**Kick-off: low-price round robot vacuum cleaner**

Discount chains want a robot vacuum cleaner for first-time buyers in small flats with hard floors. These buyers expect no app or map. They want to press once, leave the room and find the floor clean. We plan 200,000 a year.

**Use**
- Tile and laminate, with joints and lips up to 1 mm. Travel at 0.15 to 0.3 m/s.
- Clear a path at least 190 mm wide of dust, hair and crumbs up to 2 mm. Hold at least 80 ml.
- Wipe up fine dust in the same pass, with something the owner can take off and wash.
- When blocked by a wall or chair, get away within 5 s. Hair or a hand that jams it must not damage it.
- Run one hour per charge, and recharge overnight.

**Size**
- Pass under furniture 70 mm off the floor.
- Rigid body at most 250 mm across, and at most 600 g.

**Owner and safety**
- One control on top starts and stops everything. The running state must show from above.
- Emptied without tools. The battery can be changed with an ordinary screwdriver.
- IEC 60335-2-2 applies. A 12 mm test finger must not reach the fan while it can run, even with the dust space open.

**Must fit**
- Our USB charging lead: 5 V, barrel plug 3.5 x 1.35 mm, centre positive.
- A wetting variant will follow on the same outer tooling. It needs a filling point at least 5 mm wide, reached from above. This dry variant keeps it closed.

**Cost**
- Factory cost of 7 US dollars, for a shelf price near 25.

**Who makes it**
We are a small-appliance maker with a toolroom, presses, machining, moulding and assembly lines. Nearby suppliers do castings, springs, headed and turned parts, rubber, textiles, sheet metal, circuit boards, motors and batteries.

---

## What the floor and the price ask for

The plan is a body 225 mm across and about 60 mm high, weighing an estimated 500 g. It stands on driven wheels 79 mm ahead of the centre and two idle wheels 52 mm behind it. With the centre of mass near the middle, the driven wheels carry 4.9 N x 52/131 = 1.9 N. At a friction of 0.8, 16 mm tyres spin at 1.9 x 0.8 x 8 = 12 mN m. Rolling with a wiping cloth should take about 0.3 N, or 2.4 mN m.

The load cases are rolling, pushing against a wall, hair in the brushes and a held wheel. At 7 dollars, each motor, sensor and controller has to earn its place.

## Layout choices

| Question | Chosen | Alternative | Why it loses |
|---|---|---|---|
| Getting away from walls | One motor driving a free-swivelling two-wheel turret | Two driven wheels, bump switches, controller | Second motor and gearbox, plus electronics, against the cost aim |
| Side brushes | Belts from the drive motor | A motor for each | Two more motors, each needing jam protection |
| Fan height | Impeller cupped over its motor | Flat impeller above the motor | Disc rises from 33.6 to 43.5 mm, and the button's top from 60.8 to 70.7 mm, past the 70 mm limit |
| Dust space | Fixed bin under a lid | Lift-out bin | A second 1.6 mm skin with 0.5 mm play cuts about 95 ml to 65 ml |
| Battery | One 18650 cell | Two in series | They need 8.4 V to charge, and the lead gives 5 V |

## A turret that steers by being blocked

An upright shaft runs down through the turret's neck and turns the axle through a pinion and crown gear. Its torque also tries to swing the turret. While the tyres roll, their grip, joined by one axle, holds the heading. When the body is blocked, the tyres slide, lose that grip, and the turret swings until they find a free way. I estimate that the heading holds to 6 mN m at the shaft, against about 2 when rolling. This needs testing.

The reduction is 16 x 24/14 x 22/16 x 14/12 = 44. At 10,500 rpm the wheels turn at 239 rpm, which is 0.20 m/s.

I assume an efficiency of 0.35 from motor to wheels and brushes:

- **Wheels, rolling:** 2.4 / (44 x 0.35) = 0.16 mN m at the motor.
- **Brushes:** two at 2.5 mN m, through 57:1, take 0.25 mN m.
- **Total:** 0.41 mN m, against 0.7 rated and 3.7 at stall for a 130-size motor.

A stalled motor could put 3.7 x 37.7 x 0.35 = 49 mN m into the turret shaft. Spinning the tyres needs only about 10 to 12 there. A notched clutch inside the output gear therefore lets go between the two, at an estimated 18 to 23 mN m. At 23, the shaft's 2 mm ends see 16 x 23 / (π x 2³) = 15 MPa.

## Sweeping into a narrow nozzle

The brushes stand at x ±62 mm and reach about 45 mm, so they sweep 2 x (62 + 45) = 214 mm. They turn inward at the front. The 34 mm gap between them is covered by a nozzle opening 45.5 mm long, whose lip is 2.5 mm above the floor.

Each brush has a 1.5 mm round belt. With 0.3 N in each strand, a 20 mm pulley can't pass more than 2 x 0.3 x 10 = 6 mN m, so a hair-bound brush slips. There is no tensioner.

The wiping cloth clings to a hook strip. Its front hangs 6.3 mm clear of the floor, and only its limp tail drags, so it can't lift the driven wheels.

## Air, dust and fingers

Air rises from the nozzle through a chimney, drops its dust and passes up through the filter. It crosses under the lid, falls into the fan and leaves through slots in the base. At about 1.8 l/s, the 350 mm² nozzle opening sees 5 m/s. The fan needs an estimated 1.2 mN m, and its 260-size motor is rated at 1.35.

Below the chimney's mouth the bin has 45 cm² x 2.14 cm, or about 95 ml. The fan housing fills much of the bin, and the filter over it is idle. That is the price of the low body.

A grille moulded in the bin's intake keeps fingers off the fan, with the filter in or out. The 12 mm test finger narrows to a rounded tip 4 mm thick. The filter's own bars, 18.3 mm apart, would let that tip through, and would leave with the filter. The grille's gaps of 3.4 mm let it in by only 2 - √(2² - 1.7²) = 0.9 mm, and the blades lie 5.1 mm below the grille's top. A crossbar keeps the bars from spreading, and a cap covers the impeller's hub. The filter keeps two bars as its grip.

The grille leaves about 690 mm² open, which the air passes at 2.6 m/s. If all that speed is lost, it costs 4 Pa. The nozzle and the 300 mm² of vents alone take 16 + 22 = 38 Pa, so the flow falls by about 5%, and the nozzle still sees 4.9 m/s.

## Materials and processes at 200,000 a year

| Pieces | Material | Process |
|---|---|---|
| Shell, lid, base, bin, door, fan plate, filter frame, button | ABS | Injection moulded |
| Gear case and cover, worm, cluster gear, clutch, crown, take-off and brush pulleys, impeller, turret cover, wheel hubs | Acetal | Injection moulded; slides for worm and pulleys |
| Worm wheel, output gear, turret pinion, idler, turret | PA6 | Injection moulded; slides for the idler |
| Rear wheels, brush hubs | PP | Injection moulded; slides for the hubs, which are then drilled |
| Light ring; light pipe and tyres; deck plug | PC; TPE; silicone | Moulded |
| Two shafts, axle | C10C steel, nickel finish | Cold-headed, knurled |
| Filter cloth, hook strip; mop cloth; gasket, cell pad | Fabric; microfibre felt; foam | Die-cut |
| Main board | FR4 | Etched and soldered |

Every gear mesh pairs acetal with nylon. The large mouldings have drafted walls and draw without slides. The turret's clips are formed through openings where the mould halves meet, and the lid's catches lie at its edge, in reach of both halves.

Turning 600,000 shafts and axles a year would waste metal and time. Heading gives the 2.5 mm middle and 2 mm ends directly, and the shoulders locate the gears.

## Bought parts and leads

Motors, cell, contacts, latching switch, charging socket, belts, bristle tufts, plain pins and connectors are bought. All 24 screws are one kind, 2.3 x 8.

The board stands on the base and the gear cover, so no wire goes to the top shell. None enters the turret either, as the motor sits in the fixed gear case. The board's four leads have four different connectors and can't be swapped. Forks guide the cell's red wire and the charging lead.

## Building and opening it

1. Build the gearbox with its turret, the fan unit and the board separately.
2. Snap the rear wheels into the base, then screw in gearbox and fan.
3. Drop in the brush pulleys, stretch on the belts, fit the board and plug in the leads.
4. Screw on bin and top shell from below.
5. Fit cell, door, filter, lid, hook strip, cloth and brushes.

The owner opens the lid by a finger tab, lifts out the filter and tips out the dust. Brushes and cloth pull off. One screw frees the battery door.

## Check against the brief

| Target | Verdict |
|---|---|
| Under 70 mm; 250 mm across | Met: 60.8 mm at the button; 225 mm |
| 600 g | Met by estimate: 500 g |
| 0.15 to 0.3 m/s | Met by calculation: about 0.17 to 0.25 from a low to a full cell |
| 1 mm lips | Clearance met: lowest rigid point between the wheels 1.6 mm; climbing to be tested |
| 190 mm path | Met: 214 mm |
| Dust, hair, 2 mm crumbs | To be tested |
| 80 ml | Met: about 95 ml |
| Wiping, washable | Microfibre cloth peels off and can be washed; wiping to be tested |
| Away within 5 s; jams harmless | To be tested, with clutch and belt slip |
| One hour; overnight charge | Met by calculation: 5.55 Wh / 4.1 W = 1.35 h; 1.5 Ah / 0.45 A = 3.3 h plus the final taper |
| One control, visible running state | Control met: button cuts both motors. Running state not yet shown: the ring round it is there to glow, but its LEDs aren't in the model and must be added to the board |
| Tool-free emptying; battery change | Met: lid by hand; one screw |
| Finger kept off the fan | Met by calculation, with the filter in or out: the bin's fixed grille stops the tip 5.1 - 0.9 = 4.2 mm above the blades, and the vents' slots, 3.2 mm wide, stop it from below |
| IEC 60335-2-2 | Open: stair hazard, see below; otherwise to be tested |
| USB lead | Met: 3.5 x 1.35 mm socket in the left side, wired centre positive |
| 5 mm filling point | Met: 5.5 mm cup under the lid, blind and plugged |
| 200,000 a year | Processes suit it; line rate to be tested |
| 7 dollars | Not costed; served by one drive motor, no controller or bump switches, headed shafts and one kind of screw. All parts, with the LEDs and floor sensors still to come, have to be priced before release |

Other weak spots: nothing detects stairs, the brushes leave about 5 mm unswept beside a parallel wall, and the whole robot must be tipped to empty it. A robot that drops down a stair can hit someone below. This hazard stays open: the turret can also drive the robot backwards, so the base needs floor sensors round its edge that cut the drive motor. Instructions to close off stairs are needed too, but can't replace them.

design.py (build123d, millimetres) builds the pieces and their assembly, and ends with product, the parts list, where each made piece names the folder of its shop programs. Its other words: bodies: what moves as one, the first standing still; joins: how the copies of a body hold; joints: a tree, each at 0 in the pose drawn; holds_by: the pair that keeps a setting, or hand, or load; loose: taken away before the rest moves; flexible: thin and springy; couples: gears, screws, belts and cables; rolls: how it runs on the floor; cables: drawn only; order: each copy with the way it comes from, and how far; show: about six seconds of the product at work; along: threaded on before the wire is fixed; planet: wheels on a carrier; bends: pressed aside as the other moves; in_place: wound, tied or threaded where it sits; yearly: how many are made in a year; spec: the ratings, loads, sizes and flows of such a product; turn: leaves its place by turning; drives: what moves each axis. Part 1 of 3:

FILE: design.py
"""Round bump-and-go robot cleaner. It stands on its wheels; +y is the front, the button end."""
import math
from collections import namedtuple

from build123d import *


# ---- Moulding
WALL = 1.8  # shell, base and lid
DRAFT = 1.0
FINE_DRAFT = 0.5  # posts, ribs and bores
PILOT_DRAFT = 0.6  # core pins of the screws' holes
STEP_DRAFT = 3.0  # shallow steps in grained faces
SHUT_OFF = 4.0  # where the mould's halves slide shut on each other

# ---- Screws: one kind throughout, pan-head tapping 2.3 x 8
SCREW_D, SCREW_L, SCREW_HEAD_D, SCREW_HEAD_H = 2.3, 8, 4.4, 1.9
PILOT_D, CLEAR_D, HEAD_ROOM_D, BOSS_D = 1.8, 2.8, 5.2, 4.8

# ---- Top shell
BODY_R, TOP_Z, SKIRT_Z = 112.5, 60, 18
RIM_R, DECK_R, SUNK_Z = 102.5, 99.3, 56.5  # the groove lies between rim and deck; its floor is level with the lid's seat
UNDER_DECK_Z, UNDER_SUNK_Z = TOP_Z - WALL, SUNK_Z - WALL
NOTCH_Y, NOTCH_W, NOTCH_R = 20, 8.6, 106.5
FINGER_W = 26
PLUG_AT, PLUG_D, PLUG_NECK_D, PLUG_SINK = (-47, 8), 9, 5.6, 0.6
PLUG_CUP_Z = SUNK_Z - 4.4  # this version has no water tank, so the filler under the plug is a closed cup
PORT_Z, PORT_W, PANEL_X, PANEL_T = 27.5, 11, -109.4, 2  # charging socket in the left side

# ---- Lid
LID_W, LID_FRONT, LID_R, LID_GAP = 158, 22, 93, 0.9
LID_FRONT_CORNER, LID_REAR_CORNER = 13, 17
LID_TAB_X, LID_TAB_W = 33, 10
CATCH_ANGLE, CATCH_W, CATCH_T, CATCH_GRIP = 26, 9, 1.2, 0.6  # 10 long, 1.1% strain; the two hold 12 N
CATCH_SEAT_R, CATCH_Z = LID_R + 0.25, 49.2  # the edge of the shell's rib that a catch springs under
CATCH_NOSE_Z = CATCH_Z - 1.1

# ---- Button
BUTTON_Y, RING_L, RING_W, RING_CORNER, RING_T = 56, 33, 21, 10, 1.35
RING_Z, BUTTON_TOP_Z, BUTTON_T = 56.2, 60.8, 1.6
BUTTON_PLAY = 0.5  # under the ring, so that the switch always latches out
BUTTON_Z = RING_Z - BUTTON_PLAY - 1
RING_PLAY, RING_LEG_X, RING_PEG_D, RING_HOLE_D = 0.25, 17.9, 1.5, 1.7  # the ring is pegged to the board, and has play in the deck
DOT_BACK, DOT_D = 4.3, 1.8

# ---- Base
BASE_Z, BASE_R, BASE_TOP_Z, BASE_ROUND = 9, 110, 22, 7
FLOOR_Z = BASE_Z + WALL
POST_Z = 45  # where the base's posts meet the bosses of shell and bin
SHELL_POSTS = [(37, 88.5), (-37, 88.5), (-83.5, 49.5), (96, 7.5), (-94.5, -18.5)]
REAR_POSTS = [(52, -75), (-52, -75)]
BIN_POSTS = [(10.5, 26.5), (37, -75.5), (-37, -75.5)]
COLLAR_BORE, COLLAR_T, COLLAR_Z = 32.6, 1.5, 3
VENT_COUNT, VENT_PITCH, VENT_W, VENT_L, VENT_Y = 8, 5.4, 3.2, 12, -81  # exhaust
HOOK_L, HOOK_W, HOOK_T, HOOK_Y = 108, 23, 1.5, -15.5
HOOK_SINK, HOOK_BITE = 0.3, 0.5  # the strip's seat in the base, and how far its hooks sink into the cloth's pile
HOOK_PIPS, PIP_D, PIP_HOLE_D = [(side * (HOOK_L / 2 - 4.5), HOOK_W / 2 - 4.5) for side in (-1, 1)], 2.4, 3  # from the strip's middle
HOOK_Z = BASE_Z + HOOK_SINK - HOOK_T
MOP_L, MOP_T, MOP_HELD, MOP_TAIL, MOP_SLOPE, MOP_BEND_R, MOP_CORNERS = 112, 2, 24, 18, 20, 16, (3, 16)
MOP_SET = 8  # the tail is pressed to hang so many degrees lower than the floor lets it lie
MOP_DROP = HOOK_Z + HOOK_BITE - MOP_T
MOP_RAMP = (MOP_DROP - (2 * MOP_BEND_R + MOP_T) * (1 - math.cos(math.radians(MOP_SLOPE)))) / math.sin(math.radians(MOP_SLOPE))
SOFT_CORNER = 1

# ---- Battery: a button-top 18650 cell with its protection board under the sleeve; the pocket takes such cells from 68 to 70 long
CELL_D, CELL_L, CELL_BUTTON = 18.4, 69, 1
DOOR_X, DOOR_Y, DOOR_W, DOOR_L, DOOR_T = 79, 4, 23, 75, 1.6
DOOR_SCREW = (DOOR_X, DOOR_Y - DOOR_L / 2 - 4.2)
DOOR_FRONT, DOOR_TOP_Z, DOOR_SEAT_Z = DOOR_Y + DOOR_L / 2, BASE_Z + DOOR_T, 12.4
DOOR_EAR_D, TONGUE_W = 7.6, 7
POCKET_W, POCKET_L, POCKET_Z = 19.8, 73.2, 31
CELL_Z = DOOR_TOP_Z + CELL_D / 2
CONTACT_W, CONTACT_T, CONTACT_DIMPLE, CONTACT_TAB_W, CONTACT_TOP_Z = 10, 0.4, 0.4, 3, 38.5
CONTACT_REACH = POCKET_L / 2 - (CELL_Z - BASE_Z) * math.tan(math.radians(DRAFT))  # to the pocket's ends, at the cell's axis
CELL_PLUS_Y = DOOR_Y - CONTACT_REACH + CONTACT_T + CONTACT_DIMPLE
PAD_W, PAD_L, PAD_T = 12, 40, 3  # squeezed by a third
RIBBON_W, RIBBON_T, RIBBON_Y, RIBBON_TAIL = 8, 0.15, DOOR_Y - 26, 65  # it pulls the cell out; its tail runs so many degrees under it
LEFT_FORK, RIGHT_FORK, FORK_H = (-72, 14, 16), (DOOR_X, 12, 36), 7  # floors of the slots that guide the leads

# ---- Rear wheels
REAR_X, REAR_Y, REAR_D, REAR_W, REAR_PIN_L = 68.5, -52, 24, 8, 18
SEAT_MOUTH, SEAT_W, SEAT_THROAT = 2.4, 2.04, 1.8
NIB_X, NIB_W = 7, 0.8  # a pair of short nibs forms the throat at each end of a pin

# ---- Dust bin, filter and fan
WELL_X, WELL_FRONT, WELL_REAR = 60, 21, -70
WELL_STEP_X, WELL_STEP_Y = -35, (-9, -30)
WELL_CORNERS = [(WELL_X, WELL_FRONT, 10), (WELL_STEP_X, WELL_FRONT, 6), (WELL_STEP_X, WELL_STEP_Y[0], 5),
                (-WELL_X, WELL_STEP_Y[1], 7), (-WELL_X, WELL_REAR, 10), (WELL_X, WELL_REAR, 10)]
BIN_Z, BIN_TOP_Z, BIN_WALL = 15, SUNK_Z - 0.2, 1.6
WELL_RIBS = [(-15, 19), (10, 19), (35, 19), (-33, 4), (-46, -21), (-58, -45), (-40, -68), (36, -68), (58, -42), (58, -16)]
NOZZLE_Y, NOZZLE_L, NOZZLE_W, NOZZLE_Z, CHIMNEY_Z = 11, 48, 10.5, 2.5, 38
FAN_AT, SCROLL_AT, SCROLL_R = (-2, -37), (-5, -37), 33.8
DUCT_X, DUCT_W, DUCT_END, HOOD_Z = -4, 45, -88, FLOOR_Z + 0.3
SCROLL_TOP_Z, INTAKE_D, INTAKE_T = 48.5, 38, 1.5
CLOTH_T, CLOTH_OVER, FRAME_T, FRAME_BAR, FRAME_RING_R = 0.5, 0.1, 2.5, 2, 41.5  # the cloth is cut large, and seals on the bin's wall
FRAME_TOP_Z = SCROLL_TOP_Z + CLOTH_T + FRAME_T
INTAKE_Z = FRAME_TOP_Z - 0.4
GRILLE_PITCH, GRILLE_BAR, CAP_BORE, CAP_T = 5, 1.6, 7, 1.2  # the gaps of 3.4 stop a test finger's tip, which is 4 thick
GASKET_T, GASKET_SQUEEZE, GASKET_OUT, GASKET_IN = 3, 1, -1.75, -4.9  # its edges, from the bin's outside
PLATE_Z, PLATE_T, PLATE_END, PLATE_FOOT_Z = 31, 1.6, -74, 20
PLATE_POSTS = [(-33, -37), (-20, -66), (12, -66)]
FAN_MOTOR_Z, CUP_T = 41.2, 1.4
CUP_PLAY, CUP_GRIP, CUP_RIBS, CUP_RIB = 0.15, 0.12, 3, 0.6  # the cup clears the can, and the sharp crests of its crush ribs grip it
IMPELLER_R, IMPELLER_Z, IMPELLER_T, IMPELLER_CUP_R, BLADES = 27, 33.6, 1.2, 15.4, 17
IMPELLER_CUP_Z = FAN_MOTOR_Z + 2.3

# ---- Motors: 130 size for the drive, and the round 260 size for the fan; 2 mm shafts
MOTOR_D, MOTOR_FLATS, MOTOR_L, MOTOR_CAP, MOTOR_TAB, MOTOR_TAB_X = 20.1, 15.1, 25, 5, 3, 6.6
MOTOR_BOSS_D, MOTOR_BOSS_H, MOTOR_SHAFT_L = 6.1, 1.6, 9
FAN_MOTOR_D, FAN_MOTOR_L, FAN_TAB, FAN_TAB_X, FAN_SHAFT_L = 23.8, 26.9, 2.5, 8, 8
IMPELLER_HUB_Z = FAN_MOTOR_Z + FAN_SHAFT_L + 0.9

# ---- Shafts
SHAFT_CHAMFER = 0.25
SHAFT_D, RUN_D, PRESS_D = 2, 2.2, 1.94  # a shaft, a hole it runs in and a hole it is pressed in
STEP = 0.5  # each made shaft is so much thicker in its middle, and gears and hubs are pressed up to that shoulder

# ---- Gears: worm 1:16, 14:24, 16:22, and 12:14 in the turret, 44 to 1 in all; greased, as are all journals
MODULE, BACKLASH = 0.6, 0.08
WORM_R, WORM_L, WORM_WHEEL = 2.7, 9, 16
FIRST_PINION, SECOND_WHEEL, SECOND_PINION, OUTPUT_WHEEL = 14, 24, 16, 22
TURRET_PINION, CROWN_TEETH, TAKE_OFF_TEETH = 12, 14, 20
RATIO = WORM_WHEEL * SECOND_WHEEL / FIRST_PINION * OUTPUT_WHEEL / SECOND_PINION * CROWN_TEETH / TURRET_PINION
GEAR_Z, GEAR_STEP_Z, GEAR_TOP_Z, GEAR_GAP = 26, 30.8, 34, 0.4  # above the step, the first pinion clears the worm's crest by 0.6
TURRET_AT = (0, 79)
TAKE_OFF_X = MODULE * TAKE_OFF_TEETH / 2
SECOND_AT = (-TAKE_OFF_X, TURRET_AT[1] + math.sqrt((MODULE * (SECOND_PINION + OUTPUT_WHEEL) / 2) ** 2 - TAKE_OFF_X**2))
IDLER_AT = (TAKE_OFF_X, SECOND_AT[1])
FIRST_BEARING, FIRST_REACH = 210, MODULE * (FIRST_PINION + SECOND_WHEEL) / 2
FIRST_AT = (SECOND_AT[0] + FIRST_REACH * math.cos(math.radians(FIRST_BEARING)), SECOND_AT[1] + FIRST_REACH * math.sin(math.radians(FIRST_BEARING)))
MOTOR_X, MOTOR_Y, MOTOR_Z = FIRST_AT[0] - MODULE * WORM_WHEEL / 2 - WORM_R, 75.3, 28
WORM_FLOOR, WORM_WEB = MOTOR_Y + MOTOR_SHAFT_L - FIRST_AT[1], 1.2  # the floor of its bore, from its middle
CLUTCH_R, CLUTCH_Z, CLUTCH_ARM, CLUTCH_SWEEP = 4.6, GEAR_Z + 1, 1.25, -123  # each arm's root lies clockwise of its shoe
SHOE_R, SHOE_DEPTH, CLUTCH_NOTCHES = 1.5, 0.3, 8
SHOE_AT = CLUTCH_R + SHOE_DEPTH - SHOE_R
PIN_Z, PIN_L = 21, 14
TAKE_OFF_SHAFT_Z, TAKE_OFF_SHAFT_L = PIN_Z + 0.1, 22

# ---- Gear case
CASE_Z, CASE_WALL, FLANGE_T = 19, 1.4, 2.2
CASE_FLOOR_Z, CASE_ROOF_Z = MOTOR_Z - MOTOR_FLATS / 2, MOTOR_Z + MOTOR_FLATS / 2
CASE_TOP_Z = CASE_ROOF_Z + CASE_WALL
CASE_SCREWS = [((13.4, 92), 0), ((-38, 62), 180), ((-21.6, 97.6), 120)]  # place, and bearing from the wall
CASE_PEGS = [((12.3, 75), 0), ((-10, 61), 0)]
CASE_POSTS = [(23, 79), (-6, 53), (-8, 102.4)]  # round the turret's axis, since the wheels push the case up
LUG_T, PEG_D, IDLER_POST_D = 1.6, 1.8, 4.2

# ---- Turret
WHEEL_D, TYRE_W, TYRE_X, HUB_D = 16, 4.4, 8, 6
AXLE_Z, AXLE_L = WHEEL_D / 2, 24
TURRET_R, TURRET_W, TURRET_WALL, TURRET_TOP_Z = 13.5, 14, 1.3, 16.4
NECK_D, THRUST_D = 6, 11  # the tyres on their one axle hold the heading up to 6 mN m at the shaft; rolling with the cloth on takes 2 to 3
PINION_Z, PINION_H, TURRET_SHAFT_L = 11.8, 3.1, 23.4  # the pinion's foot stays above the heels of the crown's outer teeth
CROWN_R, CROWN_HUB_D, CROWN_ROOT = 5.2, 4.5, MODULE * (TURRET_PINION / 2 + 1.25)  # the root is measured from the turret's axis, as are the next
CROWN_END, AXLE_COLLAR = TURRET_W / 2 - TURRET_WALL - 0.05, (-5.5, -4.7)  # the teeth's thrust keeps the crown's hub on the turret's wall
CROWN_FACE = (3.9, 4.25, 5.1)  # radii of a tooth's toe, pitch circle and heel
CROWN_TOOTH = {3.1: (0.24, 0.3, 0.1), 3.6: (0.26, 0.49, 0.47), CROWN_ROOT: (0.55, 0.72, 0.9)}  # its half widths there, from tip to root
CROWN_FLAT = CROWN_R - 0.3  # a flat on its rim, between two teeth, keeps the gate's mark off the cover
AXLE_COLLAR_D, HUB_FLANGE = 3.6, 0.8
WING_T, HUMP_Z, HUMP_L, HUMP_ROUND, HUMP_WALL = 1.5, 1.6, 13, 3, 0.9  # the hump lies inside the tyres' circle, so they meet a step first
CLIP_Y, CLIP_W, CLIP_T, CLIP_BARB = 9.3, 4, 1.1, 0.6
CLIP_Z = AXLE_Z - WING_T - 0.15

# ---- Side brushes
BRUSH_X, BRUSH_Y, BRUSH_HUB_D, BRUSH_Z, BRUSH_H, BRUSH_TAPER = 62, 62, 23, 4.5, 7.5, 8
BRUSHES = [(BRUSH_X, BRUSH_Y), (-BRUSH_X, BRUSH_Y)]
DISH_R, DISH_THROAT_R, DISH_Z, DISH_ROOF_Z = 20, 14.5, 12, 16.5
TUFTS, TUFT_D, TUFT_ROOT, TUFT_L, TUFT_Z, TUFT_SLOPE = 4, 2.2, 5, 35, 7, 17
SPINDLE_D, SPINDLE_BOSS_Z, SPINDLE_FLOAT = 5.2, 39.4, 0.4  # a post under the deck keeps each spindle down
SQUARE, SQUARE_Z, SOCKET_Z, SOCKET_W, SOCKET_SLIT = 3.3, 7.5, 15, 5.5, 1  # the spindle's end, and the brush's slit socket
BARB, BARB_W, BARB_Z, BARB_TOP_Z = 0.35, 1.6, 12.4, 13.8  # the barbs click into windows of the socket: 10 N on, 15 N off
BELT_D, BELT_Z, SMALL_PULLEY_D, LARGE_PULLEY_D, PULLEY_HALF = 1.5, 42, 9.6, 20, 1.7
SMALL_LIP, LARGE_LIP = 0.4, 0.75  # flanges, past the belt's middle; each small one clears the other pulley's teeth
TAKE_OFF_Z, PULLEY_TOP_Z = CASE_TOP_Z + 0.35, BELT_Z + PULLEY_HALF
IDLER_SCREW_Z = PULLEY_TOP_Z + 0.3

# ---- Board
SWITCH_W, SWITCH_H, SWITCH_OUT, SWITCH_STEM, SWITCH_TRAVEL, SWITCH_PIN, SWITCH_ROW = 8.5, 8.2, 12.5, 3.3, 2.5, 2.5, 5
BOARD_W, BOARD_L, BOARD_T, BOARD_Y, BOARD_CORNER = 64, 33, 1.6, 49, 2
BOARD_TOP_Z = BUTTON_TOP_Z - BUTTON_T - SWITCH_OUT
BOARD_Z = BOARD_TOP_Z - BOARD_T
BOARD_POSTS, BOARD_BOSS, BOARD_PILOT = [(22.5, 61), (-3, 37)], (-22.5, 61), 20  # two posts of the base, and a boss of the gear cover
BOARD_SCREWS = [*BOARD_POSTS, BOARD_BOSS]
SWITCH_HOLE = 0.9
# Side-entry JST headers, each of another kind, so that no two leads can change places
Header = namedtuple("Header", "side x y poles pitch hole back depth width height")
HEADERS = {"Cell": Header(1, 23, 49, 2, 3.96, 1.7, 2, 15.5, 7.86, 8.5),  # VH
           "Fan": Header(1, 23, 39.25, 2, 2.5, 1, 2.3, 9.2, 7.4, 6.1),  # XH
           "Drive": Header(-1, 26, 48, 2, 2, 0.75, 1.35, 6.25, 5.9, 4.8),  # PH
           "Charge": Header(-1, 26, 39, 3, 2, 0.75, 1.35, 6.25, 7.9, 4.8)}  # PH, with its middle pole empty
PLUG_GRIP, LEAD_L = 1.8, 3.4  # how far a plug stands out of its header, and a header's pins under it
VH_FACE, VH_POST = 5.7, 1.14
WIRE_D, CELL_WIRE_D = 1.1, 1.6  # 26 and 22 AWG

MIN = (Align.CENTER, Align.CENTER, Align.MIN)
MAX = (Align.CENTER, Align.CENTER, Align.MAX)
CUT = Mode.SUBTRACT


# ======== Features that many pieces share

def drafted(outline, start, end, draft=DRAFT, mode=Mode.ADD):
    """Extrudes an outline from one height to another; it narrows toward the end by the draft."""
    solids, neutral = [], Plane((0, 0, start), z_dir=(0, 0, end - start))
    for face in outline.faces():
        solid = Solid.extrude(face.moved(Location((0, 0, start))), (0, 0, end - start))
        walls = [wall for wall in solid.faces() if abs(wall.normal_at().Z) < 0.5]
        solids.append(solid.draft(walls, neutral, draft) if draft else solid)
    return add(solids, mode=mode)


def posts(spots, d, wide, narrow, draft=FINE_DRAFT, mode=Mode.ADD):
    """Round posts or holes: d across at the height `narrow`, and wider by the draft at the height `wide`."""
    length = abs(narrow - wide)
    planes = [Plane((x, y, wide), x_dir=(1, 0, 0), z_dir=(0, 0, narrow - wide)) for x, y in spots]
    if not draft:
        return add([Solid.make_cylinder(d / 2, length, plane) for plane in planes], mode=mode)
    return add([Solid.make_cone(d / 2 + length * math.tan(math.radians(draft)), d / 2, length, plane) for plane in planes], mode=mode)


def lead_ins(spots, d, z, way, size=0.3):
    """Chamfers the mouths of holes that run up (way 1) or down (way -1) from the height z."""
    posts(spots, d - 0.2, z, z + way * (size + 0.1), 45, CUT)


def pilots(spots, mouth, floor):
    """Drafted pilot holes for the tapping screws, each with a lead-in."""
    posts(spots, PILOT_D + 0.08 - 2 * lean(abs(floor - mouth), PILOT_DRAFT), mouth, floor, PILOT_DRAFT, CUT)
    lead_ins(spots, PILOT_D + 0.08, mouth, 1 if floor > mouth else -1)


def patch(at, length, width, corner=0.0, rotation=0):
    """A rectangle about a point, with rounded corners if asked."""
    with BuildSketch(mode=Mode.PRIVATE) as outline:
        with Locations(Location(at, rotation)):
            if corner >= min(length, width) / 2:
                SlotOverall(length, width)
            elif corner:
                RectangleRounded(length, width, corner)
            else:
                Rectangle(length, width)
    return outline.sketch


def disc(at, radius, seam=90):
    with BuildSketch(mode=Mode.PRIVATE) as outline:
        with Locations(Location(at, seam)):
            Circle(radius)
    return outline.sketch


def grown(corners, by):
    """The (x, y, radius) corners of a counter-clockwise polygon, grown or shrunk evenly."""
    points, moved = [Vector(c[:2]) for c in corners], []
    for k, point in enumerate(points):
        before, after = (point - points[k - 1]).normalized(), (points[(k + 1) % len(points)] - point).normalized()
        point += (before + after).cross(Vector(0, 0, 1)) * (by / (1 + before.dot(after)))
        moved.append((point.X, point.Y, corners[k][2] + math.copysign(1, before.cross(after).Z) * by))
    return moved


def rounded_polygon(corners):
    """A polygon of (x, y) or (x, y, radius) corners."""
    with BuildSketch(mode=Mode.PRIVATE) as outline:
        Polygon(*[c[:2] for c in corners], align=None)
        for x, y, *radius in corners:
            if radius and radius[0] > 0:
                fillet(outline.vertices().sort_by_distance((x, y, 0))[0], radius[0])
    return outline.sketch


def turned(corners, at=(0, 0), mode=Mode.ADD):
    """Revolves a section of (r, z) or (r, z, corner radius) points about an upright axis."""
    section = Plane.XZ * rounded_polygon(corners)
    return add(revolve(section.faces(), Axis.Z, mode=Mode.PRIVATE).moved(Location((*at, 0))), mode=mode)


def lean(height, draft=DRAFT):
    return height * math.tan(math.radians(draft))


def polar(radius, angle):
    return radius * math.cos(math.radians(angle)), radius * math.sin(math.radians(angle))


def gear_outline(teeth, module):
    """Involute teeth of 20 degrees, thinned by the backlash; one tooth points along +x."""
    pitch = module * teeth / 2
    base, tip, root = pitch * math.cos(math.radians(20)), pitch + module, pitch - 1.25 * module

    def involute(r):
        angle = math.acos(min(1, base / r))
        return math.degrees(math.tan(angle) - angle)

    def half(r):
        return math.degrees((math.pi * module / 2 - BACKLASH) / 2 / pitch) + involute(pitch) - involute(r)

    flank = [base, base + (tip - base) * 0.45, tip]
    with BuildLine(mode=Mode.PRIVATE) as tooth:
        for side in (-1, 1):
            Line(polar(root, side * half(base)), polar(base, side * half(base)))
            ThreePointArc(*[polar(r, side * half(r)) for r in flank])
        ThreePointArc(*[polar(tip, side * half(tip)) for side in (-1, 0, 1)])
        ThreePointArc(polar(root, half(base)), polar(root, 180 / teeth), polar(root, 360 / teeth - half(base)))
    return Face(Wire([edge.rotate(Axis.Z, 360 * k / teeth) for k in range(teeth) for edge in tooth.edges()]))


# ======== Outlines that mating pieces share

def lid_outline(grow=0.0):
    with BuildSketch(mode=Mode.PRIVATE) as outline:
        add(disc((0, 0), LID_R + grow))
        with Locations((0, LID_FRONT + grow)):
            Rectangle(LID_W + 2 * grow, 2 * BODY_R, align=(Align.CENTER, Align.MAX), mode=Mode.INTERSECT)
        fillet(outline.vertices().group_by(Axis.Y)[0], LID_REAR_CORNER + grow)
        fillet(outline.vertices().group_by(Axis.Y)[-1], LID_FRONT_CORNER + grow)
    return outline.sketch


def well_outline(grow=0.0):
    return rounded_polygon(grown(WELL_CORNERS, grow))


def scroll_outline(grow=0.0, end=DUCT_END):
    """The fan's scroll and its duct, inside, at the foot of the bin."""
    with BuildSketch(mode=Mode.PRIVATE) as outline:
        add(disc(SCROLL_AT, SCROLL_R + grow, -90))
        with Locations((DUCT_X, SCROLL_AT[1])):
            Rectangle(DUCT_W + 2 * grow, SCROLL_AT[1] - end + grow, align=(Align.CENTER, Align.MAX))
        corners = outline.vertices().sort_by(Axis.Y)
        fillet(corners[2:4], 4 - grow)
        fillet(outline.vertices().group_by(Axis.Y)[0], 2 + grow)
    return outline.sketch


def nozzle_outline(grow=0.0):
    return patch((0, NOZZLE_Y), NOZZLE_L + 2 * grow, NOZZLE_W + 2 * grow, NOZZLE_W)


def ring_outline(grow=0.0):
    return patch((0, 0), RING_L + 2 * grow, RING_W + 2 * grow, RING_CORNER + grow)


def notch_outline(grow=0.0, inner=NOTCH_R):
    with BuildSketch(mode=Mode.PRIVATE) as outline:
        with Locations((0, NOTCH_Y)):
            Rectangle(2 * BODY_R + 12, NOTCH_W + 2 * grow)
        add(disc((0, 0), inner - grow), mode=CUT)
    return outline.sketch


def door_outline(grow=0.0):
    with BuildSketch(mode=Mode.PRIVATE) as outline:
        add(patch((DOOR_X, DOOR_Y), DOOR_W + 2 * grow, DOOR_L + 2 * grow, 1.2 + grow))
        add(patch((DOOR_X, DOOR_SCREW[1] + 4), DOOR_EAR_D + 8.8 + 2 * grow, DOOR_EAR_D + 0.8 + 2 * grow, 99, 90))
    return outline.sketch


def motor_outline(grow=0.0):
    with BuildSketch(mode=Mode.PRIVATE) as outline:
        add(disc((0, 0), MOTOR_D / 2 + grow))
        Rectangle(MOTOR_D + 9, MOTOR_FLATS + 2 * grow, mode=Mode.INTERSECT)
    return outline.sketch


def case_outline(grow=0.0):
    side, rear, front = MOTOR_D / 2 + 0.15 + CASE_WALL, MOTOR_Y - MOTOR_L - 0.15 - CASE_WALL, MOTOR_Y + 0.15 + CASE_WALL
    corners = [(MOTOR_X - side, rear, 2), (MOTOR_X + side, rear, 2), (MOTOR_X + side, 69.5, 1), (10.5, 69.5, 6), (10.5, 98.6, 4),
               (-14, 98.6, 6), (-28.7, 90.2, 3), (-28.7, front, 1), (MOTOR_X - side, front, 2)]
    return rounded_polygon(grown(corners, grow))


def turret_outline(grow=0.0):
    with BuildSketch(mode=Mode.PRIVATE) as outline:
        Circle(TURRET_R + grow)
        Rectangle(TURRET_W + 2 * grow, 3 * TURRET_R, mode=Mode.INTERSECT)
    return outline.sketch


def catch_places():
    """The lid's two rear catches; local +x points outward."""
    return [Rot(0, 0, -90 + side * CATCH_ANGLE) for side in (-1, 1)]


# ======== Covers

def shell_skin(inset=0.0):
    """The top shell's outer body, or the body that lies `inset` under that skin."""
    top, sunk, foot = TOP_Z - inset, SUNK_Z - inset, SKIRT_Z - inset
    slope, small = lean(top - sunk, STEP_DRAFT), 0 if inset else 1
    with BuildPart(mode=Mode.PRIVATE) as skin:
        turned([(0, foot), (BODY_R - inset, foot), (BODY_R - inset - lean(top - foot), top, 1), (RIM_R + inset + slope, top, 0.7 * small), (RIM_R + inset, sunk),
                (DECK_R - inset, sunk), (DECK_R - inset - slope, top, 2 * small), (0, top)])
        drafted(notch_outline(inset), TOP_Z + 0.5, foot - 1, FINE_DRAFT, CUT)  # down the skirt
        drafted(notch_outline(inset, RIM_R - 1.5), TOP_Z + 0.5, sunk, FINE_DRAFT, CUT)  # across the rim
        drafted(lid_outline(LID_GAP + inset + 0.1), TOP_Z + 0.5, sunk, STEP_DRAFT, CUT)
        drafted(patch((0, -(LID_R + RIM_R) / 2 + 2), FINGER_W + 2 * inset, RIM_R - LID_R), TOP_Z + 0.5, sunk, STEP_DRAFT, CUT)
    return skin.part


def shell_windows():
    """Openings that are cored from below: for the lid's front tabs, and for the charging socket."""
    with BuildPart(mode=Mode.PRIVATE) as windows:
        for side in (-1, 1):
            drafted(patch((side * LID_TAB_X, LID_FRONT + 1.5), LID_TAB_W + 1.2, 5), UNDER_SUNK_Z - 1, UNDER_DECK_Z, STEP_DRAFT)
        with BuildSketch(Plane.YZ.offset(-BODY_R + 4)):
            with BuildLine():
                Polyline((-PORT_W / 2, PORT_Z), (-PORT_W / 2 - 0.6, SKIRT_Z - 1), (PORT_W / 2 + 0.6, SKIRT_Z - 1), (PORT_W / 2, PORT_Z))
                ThreePointArc((PORT_W / 2, PORT_Z), (0, PORT_Z + PORT_W / 2 - 0.2), (-PORT_W / 2, PORT_Z))
            make_face()
        extrude(amount=6, dir=(-1, 0, 0))
        drafted(patch((0, 0), 2 * BODY_R + 3, 2 * BODY_R), SKIRT_Z - 1, TOP_Z, SHUT_OFF, Mode.INTERSECT)
    return windows.part


def catch_slots():
    """The slots of the lid's catches, down to the edges of their ribs."""
    top = SUNK_Z + 0.1
    with BuildPart(mode=Mode.PRIVATE) as slots:
        for place in catch_places():
            rib_face = drafted(place * patch((CATCH_SEAT_R + lean(top - CATCH_Z, 2) - 4, 0), 8, 2 * CATCH_W), top, CATCH_Z, 2, Mode.PRIVATE)
            add(rib_face & drafted(place * patch((CATCH_SEAT_R, 0), 5.6, CATCH_W + 1.6), top, CATCH_Z, SHUT_OFF, Mode.PRIVATE))
    return slots.part


def make_top_shell():
    with BuildPart() as shell:
        add(shell_skin())
        add(shell_skin(WALL), mode=CUT)
        drafted(well_outline(0.9), SUNK_Z + 1, UNDER_SUNK_Z - 1, DRAFT, CUT)
        drafted(ring_outline().moved(Location((0, BUTTON_Y))), TOP_Z + 1, UNDER_DECK_Z - 1, 0, CUT)
        drafted(ring_outline(0.7).moved(Location((0, BUTTON_Y))), UNDER_DECK_Z, UNDER_DECK_Z + 0.8, 45, CUT)  # lead-in for the light ring
        add(shell_windows(), mode=CUT)
        for place in catch_places():
            drafted(place * patch((CATCH_SEAT_R + 0.75, 0), 2.1, CATCH_W), UNDER_SUNK_Z + 0.2, CATCH_Z)
        add(catch_slots(), mode=CUT)
        # drop-shaped seat of the plug
        with BuildSketch(Plane.XY.offset(SUNK_Z)):
            with Locations(PLUG_AT):
                Circle(PLUG_D / 2 + 0.7)
                Polygon(polar(PLUG_D / 2 + 0.6, 31), (0, 10), polar(PLUG_D / 2 + 0.6, 149), align=None)
        extrude(amount=-PLUG_SINK, mode=CUT)
        posts([PLUG_AT], PLUG_NECK_D + 2.4, UNDER_SUNK_Z + 0.2, PLUG_CUP_Z - 1.2, DRAFT)
        posts([PLUG_AT], PLUG_NECK_D - 0.06, SUNK_Z, PLUG_CUP_Z, FINE_DRAFT, CUT)
        # posts over the brushes' pulleys take the push when a brush is clicked on
        posts(BRUSHES, BOSS_D, UNDER_DECK_Z + 0.2, PULLEY_TOP_Z + SPINDLE_FLOAT)
        posts(BRUSHES, 2.6, PULLEY_TOP_Z + SPINDLE_FLOAT, UNDER_DECK_Z, FINE_DRAFT, CUT)
        # screw bosses
        for spots, root in ((SHELL_POSTS, UNDER_DECK_Z), (REAR_POSTS, UNDER_SUNK_Z)):
            posts(spots, BOSS_D, root + 0.2, POST_Z)
            pilots(spots, POST_Z, root)
    return shell.part


def make_lid():
    with BuildPart() as lid:
        drafted(lid_outline(), SUNK_Z, TOP_Z, FINE_DRAFT)
        fillet(lid.edges().group_by(Axis.Z)[-1], 0.7)
        drafted(lid_outline(-1.3), SUNK_Z, UNDER_DECK_Z, STEP_DRAFT, CUT)
        # sealing lip: it enters the bin's mouth, squeezes the gasket and holds the filter down
        with BuildPart():
            drafted(well_outline(-BIN_WALL - 0.1), UNDER_DECK_Z, FRAME_TOP_Z + GASKET_T - GASKET_SQUEEZE, 2)
            drafted(well_outline(-BIN_WALL - 1.3), FRAME_TOP_Z - 1, UNDER_DECK_Z, FINE_DRAFT, CUT)
        for side in (-1, 1):
            drafted(patch((side * LID_TAB_X, LID_FRONT + 1.2), LID_TAB_W, 4.4, 0.8), SUNK_Z, UNDER_DECK_Z - 0.15, 0)
        # rear catches: arms freed from the lid's edge, with a nose that ramps both ways
        back, nose = LID_R - CATCH_T, CATCH_SEAT_R + CATCH_GRIP
        for place in catch_places():
            drafted(place * patch((LID_R, 0), 5, CATCH_W + 3), SUNK_Z - 1, UNDER_DECK_Z, 0, CUT)
            section = rounded_polygon([(back, UNDER_DECK_Z), (back + 0.25, CATCH_NOSE_Z - 1.6), (LID_R, CATCH_NOSE_Z - 1.6), (nose, CATCH_NOSE_Z - 0.2),
                                       (nose, CATCH_NOSE_Z + 0.2), (CATCH_SEAT_R - 0.12, CATCH_Z + 0.15), (LID_R + 0.03, UNDER_DECK_Z)])
            arm = extrude((Plane.XZ * section).faces(), CATCH_W, both=True, mode=Mode.PRIVATE)
            sides = drafted(patch((LID_R, 0), 9, CATCH_W), UNDER_DECK_Z, CATCH_NOSE_Z - 2, DRAFT, Mode.PRIVATE)
            add(place * (arm & sides))
        # finger tab
        with BuildSketch(Plane.XY.offset(SUNK_Z + 1)):
            with Locations((0, -LID_R + 11.5)):
                Circle(14)
            Circle(LID_R - 0.6, mode=CUT)
        extrude(amount=1.4)
    return lid.part


def make_deck_plug():
    seat = -PLUG_SINK
    with BuildPart() as plug:
        turned([(0, 0.2 - 2.6), (1.3, 0.2 - 2.6), (1.5, 0.8), (PLUG_D / 2, 0.8, 0.5), (PLUG_D / 2, seat), (PLUG_NECK_D / 2 + 0.1, seat),
                (PLUG_NECK_D / 2 + 0.1, -3), (PLUG_NECK_D / 2 - 0.5, -3.8), (0, -3.8)])
    return plug.part


def make_light_ring():
    flange, legs = UNDER_DECK_Z - RING_PLAY, [(side * RING_LEG_X, 0) for side in (-1, 1)]
    with BuildPart() as ring:
        drafted(ring_outline(-RING_PLAY), flange, TOP_Z + 0.2, 0)
        chamfer(ring.edges().group_by(Axis.Z)[-1], 0.3)
        drafted(ring_outline(2.7), RING_Z, flange, 0)
        for leg in legs:  # they stand on the board and keep the flange under the deck
            drafted(patch(leg, 2, 3.6), RING_Z, BOARD_TOP_Z, 0.7)
        posts(legs, RING_PEG_D, BOARD_TOP_Z, BOARD_Z, 0)
        posts(legs, RING_PEG_D - 0.6, BOARD_Z, BOARD_Z - 0.52, 30)
        drafted(ring_outline(-RING_T + 0.05), RING_Z, TOP_Z + 1, FINE_DRAFT, CUT)
    return ring.part


def make_button():
    under = BUTTON_TOP_Z - BUTTON_T
    with BuildPart() as button:
        drafted(ring_outline(-RING_T - 0.25), BUTTON_Z, BUTTON_TOP_Z, FINE_DRAFT)
        fillet(button.edges().group_by(Axis.Z)[-1], 1)
        drafted(ring_outline(0), BUTTON_Z, RING_Z - BUTTON_PLAY, 0)  # flange, trapped under the ring
        drafted(ring_outline(-RING_T - 1.5), BUTTON_Z, under, DRAFT, CUT)
        drafted(patch((0, 0), SWITCH_STEM + 2.3, SWITCH_STEM + 2.3, 0.4), under, under - 1.4, 0)
        drafted(patch((0, 0), SWITCH_STEM - 0.04, SWITCH_STEM - 0.04), under - 2, under, 0, CUT)  # grips the switch's stem
        posts([(0, -DOT_BACK)], DOT_D, under, BUTTON_TOP_Z, 0, CUT)
    return button.part


def make_light_pipe():
    with BuildPart() as pipe:
        turned([(0, -1), (1.4, -1), (1.4, 0), (DOT_D / 2 + 0.08, 0), (DOT_D / 2 + 0.08, BUTTON_T - 0.3), (DOT_D / 2 - 0.1, BUTTON_T), (0, BUTTON_T)])  # soft, squeezed in its hole
    return pipe.part


# ======== Base

def base_skin(inset=0.0):
    """The base's outer body, or the body that lies `inset` inside that skin."""
    foot, top, start = BASE_Z + inset, BASE_TOP_Z + inset, BASE_Z - 1
    with BuildPart(mode=Mode.PRIVATE) as skin:
        turned([(0, foot), (BASE_R - inset - lean(top - foot), foot, BASE_ROUND - inset), (BASE_R - inset, top), (0, top)])
        drafted(notch_outline(WALL + 0.15 + inset), start, top + 1, FINE_DRAFT, CUT)
    return skin.part


def base_hollows(grow=0.0, start=BASE_Z):
    """What is sunk into the base from below, grown by a wall to give the housings over it."""
    with BuildPart(mode=Mode.PRIVATE) as hollows:
        for spot in BRUSHES:
            turned([(0, start), (DISH_R + 0.6 * grow, start), (DISH_THROAT_R + grow, DISH_Z + 0.55 * grow), (DISH_THROAT_R + grow - 0.2, DISH_ROOF_Z + grow, 0.5 + 0.5 * grow), (0, DISH_ROOF_Z + grow)], spot)
        posts(SHELL_POSTS + REAR_POSTS + BIN_POSTS, HEAD_ROOM_D + 1.4 * grow, start, POST_Z - WALL + grow)
        # battery pocket, and the seat of the door's screw
        drafted(patch((DOOR_X, DOOR_Y), POCKET_W + 2 * grow, POCKET_L + 2 * grow, 1 + grow), start, POCKET_Z + grow)
        posts([DOOR_SCREW], DOOR_EAR_D + 0.4 + 2 * grow, start, DOOR_SEAT_Z + grow, DRAFT)
        # wheel arches
        arch = REAR_D / 2 + 1.3 + grow
        for side in (-1, 1):
            section = rounded_polygon([(REAR_Y - arch - 0.4, start, 0), (REAR_Y + arch + 0.4, start, 0), (REAR_Y + arch - 0.3, REAR_D / 2 + arch, arch - 1.5), (REAR_Y - arch + 0.3, REAR_D / 2 + arch, arch - 1.5)])
            band = extrude((Plane.YZ.offset(side * REAR_X) * section).faces(), REAR_W + 2, both=True, mode=Mode.PRIVATE)
            add(band & drafted(patch((side * REAR_X, REAR_Y), REAR_W + 2 + 2 * grow, 2 * REAR_D), start, 2 * REAR_D, DRAFT, Mode.PRIVATE))
    return hollows.part


def tongue_window():
    with BuildPart(mode=Mode.PRIVATE) as window:
        drafted(patch((DOOR_X, DOOR_FRONT - 0.9), TONGUE_W + 1, 4), FLOOR_Z, FLOOR_Z + 2.2, STEP_DRAFT)
        drafted(patch((DOOR_X, DOOR_FRONT - 0.9), TONGUE_W + 1, 4), FLOOR_Z, BASE_Z, 0)
    return window.part


def socket_panel():
    with BuildPart(mode=Mode.PRIVATE) as panel:
        drafted(patch((PANEL_X + PANEL_T / 2, 0), PANEL_T + 2 * lean(PORT_Z - 5 - FLOOR_Z, FINE_DRAFT), 17), FLOOR_Z, PORT_Z + 7, FINE_DRAFT)
        turned([(BASE_R - 6, BASE_Z), (BASE_R + 1, BASE_Z), (BASE_R + 1, BASE_Z + 8), (BASE_R - 0.8, BASE_Z + 8), (BASE_R - 1.2, BASE_Z + 5.5), (BASE_R - 3.2, BASE_Z + 2.8)], mode=CUT)  # its foot ends inside the wall
    return panel.part


def pin_seat():
    """The slot of a rear wheel's pin, about the pin's middle. It is open from below, but for the nibs that the pin clicks past."""
    depth, mouth, throat = REAR_D / 2 - BASE_Z, SEAT_MOUTH / 2, SEAT_THROAT / 2
    with BuildPart(mode=Mode.PRIVATE) as seat:
        with BuildSketch(Plane.YZ):
            Circle(SEAT_W / 2)
            Polygon((-mouth, -depth), (mouth, -depth), (SEAT_W / 2, 0), (-SEAT_W / 2, 0), align=None)
        extrude(amount=REAR_PIN_L / 2 + 0.2, both=True)
        with BuildSketch(Plane.YZ.offset(-NIB_X), Plane.YZ.offset(NIB_X)):
            Polygon((mouth, -depth), (mouth, 0), (throat, 0), (throat, -0.9), align=None)
            mirror(about=Plane.YZ)
            Circle(SEAT_W / 2, mode=CUT)
        extrude(amount=NIB_W / 2, both=True, mode=CUT)
    return seat.part


def make_base():
    with BuildPart() as base:
        add(base_skin())
        add(base_skin(WALL), mode=CUT)
        with BuildPart():  # the housings over the hollows; those of the brushes end inside the wall's rounded edge
            add(base_hollows(WALL, FLOOR_Z - 0.3))
            add(drafted(disc((0, 0), BODY_R), BASE_Z, BASE_TOP_Z, 0, Mode.PRIVATE) - base_skin(WALL / 2), mode=CUT)
        # the floor steps up, at its full thickness, round the door's recess; a gap in the step takes the tongue
        drafted(door_outline(WALL) - patch((DOOR_X, DOOR_FRONT + 1.4), TONGUE_W + 1.4, 4), FLOOR_Z - 0.3, DOOR_TOP_Z + WALL, 0)
        # gussets round the wall
        gusset = rounded_polygon([(BASE_R - 11, FLOOR_Z - 0.8), (BASE_R - 1.2, FLOOR_Z - 0.8, 5.4), (BASE_R - 1.2, BASE_TOP_Z - 1), (BASE_R - 2.6, BASE_TOP_Z - 1)])
        rib = extrude((Plane.XZ * gusset).faces(), 1, both=True, mode=Mode.PRIVATE) & drafted(patch((BASE_R - 6, 0), 14, 1.25), FLOOR_Z - 1, BASE_TOP_Z, FINE_DRAFT, Mode.PRIVATE)
        add([Rot(0, 0, angle) * rib for angle in (-160, -140, -110, -90, -70, -40, -20, 25, 58, 78, 102, 122, 158)])
        # collar round the turret
        posts([TURRET_AT], COLLAR_BORE + 2 * COLLAR_T, BASE_Z + 1, COLLAR_Z)
        posts([TURRET_AT], COLLAR_BORE + 2 * COLLAR_T, BASE_Z + 1, CASE_Z - 0.2)
        # spindle bosses, posts for gearbox, fan, board and door, and the ribs under the fan motor
        posts(BRUSHES, SPINDLE_D + 2.8, DISH_ROOF_Z + 1, SPINDLE_BOSS_Z)
        posts(CASE_POSTS, BOSS_D, FLOOR_Z - 0.2, CASE_Z)
        posts(PLATE_POSTS, BOSS_D, FLOOR_Z - 0.2, PLATE_FOOT_Z)
        posts(BOARD_POSTS, BOSS_D - 0.4, FLOOR_Z - 0.2, BOARD_Z)
        posts([DOOR_SCREW], BOSS_D, DOOR_SEAT_Z + 1, DOOR_SEAT_Z + 9)
        for side in (-1, 1):
            drafted(patch((FAN_AT[0], FAN_AT[1] + side * 6.5), 8, 1.3), FLOOR_Z - 0.2, FAN_MOTOR_Z - FAN_MOTOR_L - 0.05)
            drafted(patch((side * REAR_X, REAR_Y), REAR_PIN_L + 3.6, SHAFT_D + 3.2, 1), FLOOR_Z - 0.2, REAR_D / 2 + 2.8, 2)
        add(socket_panel())
        # all that is sunk in or goes through
        add(base_hollows(), mode=CUT)
        drafted(door_outline(), BASE_Z, DOOR_TOP_Z, 0, CUT)
        add(tongue_window(), mode=CUT)
        drafted(patch((0, HOOK_Y), HOOK_L + 0.8, HOOK_W + 0.8, SOFT_CORNER), BASE_Z, BASE_Z + HOOK_SINK, 0, CUT)  # smooth seat of the hook strip
        posts([(x, HOOK_Y + y) for x, y in HOOK_PIPS], PIP_D, BASE_Z + HOOK_SINK, HOOK_Z + HOOK_BITE + 0.1, STEP_DRAFT)
        for side in (-1, 1):
            # slits for the contacts' tabs, and ribs that keep a reversed cell off the plus contact
            end = POCKET_L / 2 - lean(POCKET_Z - BASE_Z)
            drafted(patch((DOOR_X, DOOR_Y + side * (end - 0.48)), CONTACT_TAB_W + 0.3, 0.96), POCKET_Z + WALL + 1, POCKET_Z, 0, CUT)
            drafted(patch((DOOR_X + side * (CONTACT_W / 2 + 0.9), DOOR_Y - CONTACT_REACH + 0.4), 1.4, 2), POCKET_Z + 0.2, CELL_Z - 4, 0.7)
        for (x, y, z), foot in ((LEFT_FORK, FLOOR_Z), (RIGHT_FORK, POCKET_Z + WALL)):
            drafted(patch((x, y), 10, 2, 0.6), foot - 0.2, z + FORK_H)
            drafted(patch((x, y), 2 * WIRE_D + 0.2, 4), z + FORK_H, z, DRAFT, CUT)
        posts([TURRET_AT], COLLAR_BORE, COLLAR_Z, CASE_Z, FINE_DRAFT, CUT)
        posts(BRUSHES, SPINDLE_D - 2 * lean(SPINDLE_BOSS_Z - DISH_ROOF_Z, FINE_DRAFT) + 0.25, SPINDLE_BOSS_Z, DISH_ROOF_Z, FINE_DRAFT, CUT)
        lead_ins(BRUSHES, SPINDLE_D + 0.25, SPINDLE_BOSS_Z, -1)
        posts(SHELL_POSTS + REAR_POSTS + BIN_POSTS, CLEAR_D, POST_Z, POST_Z - WALL - 1, 0, CUT)
        for spots, mouth, floor in ((CASE_POSTS, CASE_Z, FLOOR_Z), (PLATE_POSTS, PLATE_FOOT_Z, FLOOR_Z), (BOARD_POSTS, BOARD_Z, BOARD_Z - BOARD_PILOT),
                                    ([DOOR_SCREW], DOOR_SEAT_Z, DOOR_SEAT_Z + 7.6)):
            pilots(spots, mouth, floor)
        drafted(nozzle_outline(0.4), FLOOR_Z + 0.5, BASE_Z - 0.5, 0, CUT)
        with BuildSketch(Plane.XY.offset(BASE_Z)):
            with Locations((DUCT_X, VENT_Y)):
                with GridLocations(VENT_PITCH, 0, VENT_COUNT, 1):
                    RectangleRounded(VENT_W, VENT_L, 1)
        extrude(amount=WALL, mode=CUT)
        for side in (-1, 1):
            add(Pos(side * REAR_X, REAR_Y, REAR_D / 2) * pin_seat(), mode=CUT)
        # seat of the 3.5 x 1.35 panel socket: M8 neck with flats 7.3 apart
        with BuildSketch(Plane.YZ.offset(PANEL_X + PANEL_T / 2)):
            with Locations((0, PORT_Z)):
                Circle(4.1)
                Polygon((-3.7, -2), (3.7, -2), (3.9, 8), (-3.9, 8), align=None)
                Polygon((-3.66, -5), (3.66, -5), (3.9, 8), (-3.9, 8), align=None, mode=Mode.INTERSECT)
        extrude(amount=PANEL_T, both=True, mode=CUT)
    return base.part


def make_battery_door():
    with BuildPart() as door:
        drafted(door_outline(-0.25), BASE_Z, DOOR_TOP_Z, 0)
        posts([DOOR_SCREW], DOOR_EAR_D - 0.2, DOOR_TOP_Z, DOOR_SEAT_Z, 0)
        # the tongue steps up and hooks over the base's floor
        with BuildSketch(Plane.YZ.offset(DOOR_X)):
            with Locations((DOOR_FRONT, FLOOR_Z)):
                Polygon((-1.4, -0.5), (-0.25, -0.5), (-0.25, 0.1), (2, 0.1), (2.4, 0.5), (2.4, 1.3), (-1.4, 1.3), align=None)
        extrude(amount=TONGUE_W / 2, both=True)
        posts([DOOR_SCREW], HEAD_ROOM_D - 0.3, BASE_Z, BASE_Z + 2, 0, CUT)
        posts([DOOR_SCREW], CLEAR_D, BASE_Z, DOOR_SEAT_Z, 0, CUT)
        drafted(patch((DOOR_X, DOOR_FRONT - 4.5), 9, 1.4), BASE_Z, DOOR_TOP_Z, 0, CUT)  # slot of the shipping tab that parts the cell from its spring
    return door.part


def make_cell_pad():
    with BuildPart() as pad:
        Box(PAD_W, PAD_L, PAD_T, align=MIN)
        fillet(pad.edges().filter_by(Axis.Z), SOFT_CORNER)
    return pad.part


def make_hook_strip():
    with BuildPart() as strip:
        Box(HOOK_L, HOOK_W, HOOK_T, align=MIN)
        fillet(strip.edges().filter_by(Axis.Z), SOFT_CORNER)
        posts(HOOK_PIPS, PIP_HOLE_D, 0, HOOK_T, 0, CUT)
    return strip.part


def mop_corners(length):
    front, rear = MOP_CORNERS
    return [(MOP_L / 2, 0, front), (-MOP_L / 2, 0, front), (-MOP_L / 2, -length, rear), (MOP_L / 2, -length, rear)]


def make_mop_cloth():
    """A thin, limp cloth. Its front clings to the hooks, well clear of the floor, and its tail hangs down and wipes.

    The tail bears on the floor with about 0.2 N, and can't carry the robot.
    """
    middle = MOP_BEND_R + MOP_T / 2
    with BuildLine(Plane.YZ) as hang:
        held = Line((0, MOP_DROP + MOP_T / 2), (-MOP_HELD, MOP_DROP + MOP_T / 2))
        down = JernArc(held @ 1, held % 1, middle, MOP_SLOPE)
        ramp = Line(down @ 1, down @ 1 + (down % 1) * MOP_RAMP)
        level = JernArc(ramp @ 1, ramp % 1, middle, -MOP_SLOPE)
        Line(level @ 1, level @ 1 + (level % 1) * MOP_TAIL)
    with BuildPart() as cloth:
        with BuildSketch(Plane.XZ):
            with Locations((0, MOP_DROP + MOP_T / 2)):
                Rectangle(MOP_L + 2, MOP_T)
        sweep(path=hang.wire())
        drafted(rounded_polygon(mop_corners(hang.wire().bounding_box().size.Y)), -1, BASE_Z, 0, Mode.INTERSECT)
    return cloth.part


def make_rear_wheel():
    r, half = REAR_D / 2, REAR_W / 2
    upper = [(RUN_D / 2, half + 0.2), (RUN_D / 2 + 0.3, half + 0.5), (2.5, half + 0.5), (2.7, 0.9), (r - 2.2, 0.9), (r - 2, half), (r - 0.25, half, 1.2)]
    with BuildPart() as wheel:
        turned([(c[0], -c[1], *c[2:]) for c in upper] + [(r, 0)] + upper[::-1])
    return wheel.part


# ======== Dust bin, filter and fan

def bin_tunnel(grow=0.0):
    """The room under the fan housing and its hood."""
    with BuildPart(mode=Mode.PRIVATE) as tunnel:
        drafted(scroll_outline(grow), HOOD_Z - 0.1, SCROLL_TOP_Z - BIN_WALL + grow)
        fillet(tunnel.edges().group_by(Axis.Z)[-1], 0.4 + 0.7 * grow)
    return tunnel.part

def make_dust_bin():
    floor = BIN_Z + BIN_WALL
    with BuildPart(mode=Mode.PRIVATE) as well:
        drafted(well_outline(-BIN_WALL), BIN_TOP_Z, floor)
        fillet(well.edges().group_by(Axis.Z)[0], 1)
        add(bin_tunnel(BIN_WALL), mode=CUT)
        posts(WELL_RIBS, 3, floor - 0.5, SCROLL_TOP_Z, FINE_DRAFT, CUT)  # the filter rests on these
        drafted(nozzle_outline(0.2), floor - 0.5, CHIMNEY_Z, FINE_DRAFT, CUT)
        posts([FAN_AT], INTAKE_D + 2 * INTAKE_T, SCROLL_TOP_Z - 0.5, INTAKE_Z, DRAFT, CUT)
    with BuildPart() as dust_bin:
        drafted(well_outline(), POST_Z, BIN_Z)
        fillet(dust_bin.edges().group_by(Axis.Z)[0], 2)
        drafted(well_outline(), POST_Z, BIN_TOP_Z, FINE_DRAFT)
        hood = patch((DUCT_X, (DUCT_END + WELL_REAR) / 2), DUCT_W + 3, WELL_REAR - DUCT_END + 3, 1.5)
        drafted(hood, POST_Z, HOOD_Z, FINE_DRAFT)
        drafted(hood, POST_Z, SCROLL_TOP_Z, FINE_DRAFT)
        drafted(nozzle_outline(0.1), BIN_Z + 0.5, NOZZLE_Z, FINE_DRAFT)
        for x, y in BIN_POSTS:
            toward = -1 if y > 0 else 1
            drafted(patch((x, y + toward * 3.4), 1.4, 4.8), POST_Z, POST_Z + 7, DRAFT)
        posts(BIN_POSTS, BOSS_D, POST_Z, POST_Z + 8.4)
        add(well.part, mode=CUT)
        add(bin_tunnel(), mode=CUT)
        posts([FAN_AT], INTAKE_D, SCROLL_TOP_Z - BIN_WALL - 1, FRAME_TOP_Z + 1, DRAFT, CUT)
        # grille across the intake: it keeps fingers off the impeller, also with the filter out, and its cap covers the hub
        for k in range(-3, 4):
            length = 2 * math.sqrt((INTAKE_D / 2 + 0.8) ** 2 - (k * GRILLE_PITCH) ** 2)
            drafted(patch((FAN_AT[0] + k * GRILLE_PITCH, FAN_AT[1]), GRILLE_BAR, length), INTAKE_Z, SCROLL_TOP_Z, FINE_DRAFT)
        drafted(patch(FAN_AT, INTAKE_D + 1.6, GRILLE_BAR), INTAKE_Z, SCROLL_TOP_Z, FINE_DRAFT)
        cap_r, cap_z = CAP_BORE / 2 + CAP_T, IMPELLER_HUB_Z + 0.8
        turned([(0, SCROLL_TOP_Z), (cap_r - 0.05, SCROLL_TOP_Z), (cap_r, INTAKE_Z), (cap_r - 0.05, cap_z + CAP_T, 0.4), (0, cap_z + CAP_T)], FAN_AT)
        posts([FAN_AT], CAP_BORE, SCROLL_TOP_Z - 0.5, cap_z, FINE_DRAFT, CUT)
        drafted(nozzle_outline(-1.25), NOZZLE_Z, floor, FINE_DRAFT, CUT)
        drafted(nozzle_outline(-1.25 - lean(floor - NOZZLE_Z, FINE_DRAFT) + lean(CHIMNEY_Z - floor, FINE_DRAFT)), CHIMNEY_Z, floor, FINE_DRAFT, CUT)
        pilots(BIN_POSTS, POST_Z, POST_Z + 7.2)
        drafted(patch((0, NOZZLE_Y - NOZZLE_W / 2), 5, 4), NOZZLE_Z, NOZZLE_Z + 0.4, 0, CUT)  # nick in the nozzle's rear lip
        posts([(FAN_AT[0], FAN_AT[1] + INTAKE_D / 2 + 6.5)], 2.2, SCROLL_TOP_Z, SCROLL_TOP_Z - 0.4, 45, CUT)  # dimple in the fan housing
    return dust_bin.part


def filter_outline(grow):
    with BuildSketch(mode=Mode.PRIVATE) as outline:
        add(well_outline(-BIN_WALL + grow))
        with Locations(FAN_AT):
            Circle(INTAKE_D / 2 + INTAKE_T - grow, mode=CUT)
    return outline.sketch


def make_filter_frame():
    with BuildSketch() as windows:
        add(filter_outline(GASKET_IN + BIN_WALL))
        with Locations(FAN_AT):
            with PolarLocations(0, 12, 15):
                Rectangle(2 * WELL_X, FRAME_BAR, align=(Align.MIN, Align.CENTER), mode=CUT)
        add(disc(FAN_AT, FRAME_RING_R + FRAME_BAR) - disc(FAN_AT, FRAME_RING_R), mode=CUT)
    with BuildPart() as frame:
        drafted(filter_outline(-0.5), 0, FRAME_T, 0)
        extrude([window for window in windows.faces() if window.area > 30], FRAME_T, dir=(0, 0, 1), mode=CUT)
        # two bars over the intake are the grip that lifts the filter out; the grille's cap stands between them
        for x in (-2 * GRILLE_PITCH, 2 * GRILLE_PITCH):
            length = 2 * math.sqrt((INTAKE_D / 2 + INTAKE_T + 2.6) ** 2 - x**2)
            drafted(patch((FAN_AT[0] + x, FAN_AT[1]), 1.7, length, 0.6), FRAME_T, FRAME_T + 3.5, 2)
    return frame.part


def make_filter_gasket():
    with BuildPart() as gasket:
        drafted(well_outline(GASKET_OUT) - well_outline(GASKET_IN), 0, GASKET_T, 0)
    return gasket.part


def make_filter_cloth():
    with BuildPart() as cloth:
        drafted(filter_outline(CLOTH_OVER), 0, CLOTH_T, 0)
    return cloth.part


def make_fan_plate():
    top = PLATE_Z + PLATE_T
    with BuildPart() as plate:
        drafted(scroll_outline(-0.6, PLATE_END), PLATE_Z, top, 0)
        drafted(patch((DUCT_X, PLATE_END + 1.6), DUCT_W - 2.4, 1.6, 0.6), PLATE_Z, HOOD_Z, FINE_DRAFT)  # turns the exhaust down to the vents
        drafted(disc(FAN_AT, FAN_MOTOR_D / 2 + CUP_T + 0.1), top, FAN_MOTOR_Z + CUP_T)
        posts(PLATE_POSTS, HEAD_ROOM_D + 2.4, PLATE_Z, PLATE_FOOT_Z)
        # press seat of a 260 motor: its face stops square on the cup's floor, and ribs of the base stand under it
        drafted(disc(FAN_AT, FAN_MOTOR_D / 2 + CUP_PLAY), PLATE_Z, FAN_MOTOR_Z, FINE_DRAFT, CUT)
        with BuildSketch(Plane.XY.offset(FAN_MOTOR_Z)):
            with Locations(FAN_AT):
                with PolarLocations(FAN_MOTOR_D / 2 - CUP_GRIP + CUP_RIB, CUP_RIBS):
                    RegularPolygon(CUP_RIB, 4)
        extrude(amount=top - FAN_MOTOR_Z)
        posts([FAN_AT], MOTOR_BOSS_D + 0.1, FAN_MOTOR_Z, FAN_MOTOR_Z + CUP_T, 0, CUT)
        posts(PLATE_POSTS, HEAD_ROOM_D - 0.2, top, PLATE_FOOT_Z + PLATE_T, FINE_DRAFT, CUT)
        posts(PLATE_POSTS, CLEAR_D, PLATE_FOOT_Z, top, 0, CUT)
    return plate.part


def make_impeller():
    deck, roof = IMPELLER_Z + IMPELLER_T, IMPELLER_CUP_Z + IMPELLER_T
    with BuildSketch() as blade:  # curved back against a counter-clockwise turn
        with BuildLine() as spine:
            ThreePointArc(polar(17.6, 0), polar(22.2, -11), polar(IMPELLER_R - 0.9, -24))
        SlotArc(spine.edge(), 1.3)
    with BuildPart() as impeller:
        turned([(IMPELLER_CUP_R - IMPELLER_T + 0.2, IMPELLER_Z), (IMPELLER_R, IMPELLER_Z), (IMPELLER_R, deck), (IMPELLER_CUP_R + 0.2, deck, 0.8), (IMPELLER_CUP_R, roof, 1.5), (2.7, roof, 0.6),
                (2.5, IMPELLER_HUB_Z, 0.5), (0, IMPELLER_HUB_Z), (0, IMPELLER_CUP_Z), (IMPELLER_CUP_R - IMPELLER_T, IMPELLER_CUP_Z, 0.4)])
        blind_bore(IMPELLER_CUP_Z, FAN_MOTOR_Z + FAN_SHAFT_L)
        one = drafted(blade.sketch, deck, SCROLL_TOP_Z - BIN_WALL - 0.9, 0.75, Mode.PRIVATE)
        add([Rot(0, 0, 360 * k / BLADES) * one for k in range(BLADES)])
        posts([polar(8.5, 90 * k - 20) for k in range(4)], 4.6, roof, IMPELLER_CUP_Z, 0, CUT)
    return impeller.part


# ======== Gearbox

def case_half(way):
    """Walls and floor of the gear case below the motor's axis (way -1) or above it (way 1), with the motor's seats."""
    inside = MOTOR_Z + way * MOTOR_FLATS / 2
    with BuildPart(mode=Mode.PRIVATE) as half:
        if way > 0:
            drafted(case_outline(), MOTOR_Z, CASE_TOP_Z, FINE_DRAFT)
        else:
            drafted(case_outline(), CASE_Z, MOTOR_Z, FINE_DRAFT)
        drafted(case_outline(-CASE_WALL), MOTOR_Z, inside, FINE_DRAFT, CUT)
        drafted(patch((MOTOR_X + 2, MOTOR_Y + 0.8), MOTOR_D - 2, CASE_WALL + 0.2), inside + way * 0.2, MOTOR_Z, FINE_DRAFT)  # bulkhead
        with Locations(Location((MOTOR_X, MOTOR_Y, MOTOR_Z), (-90, 0, 0))):
            Cylinder(MOTOR_BOSS_D / 2 + 0.05, 2, align=MIN, mode=CUT)
        add(terminal_window(way), mode=CUT)
    return half.part
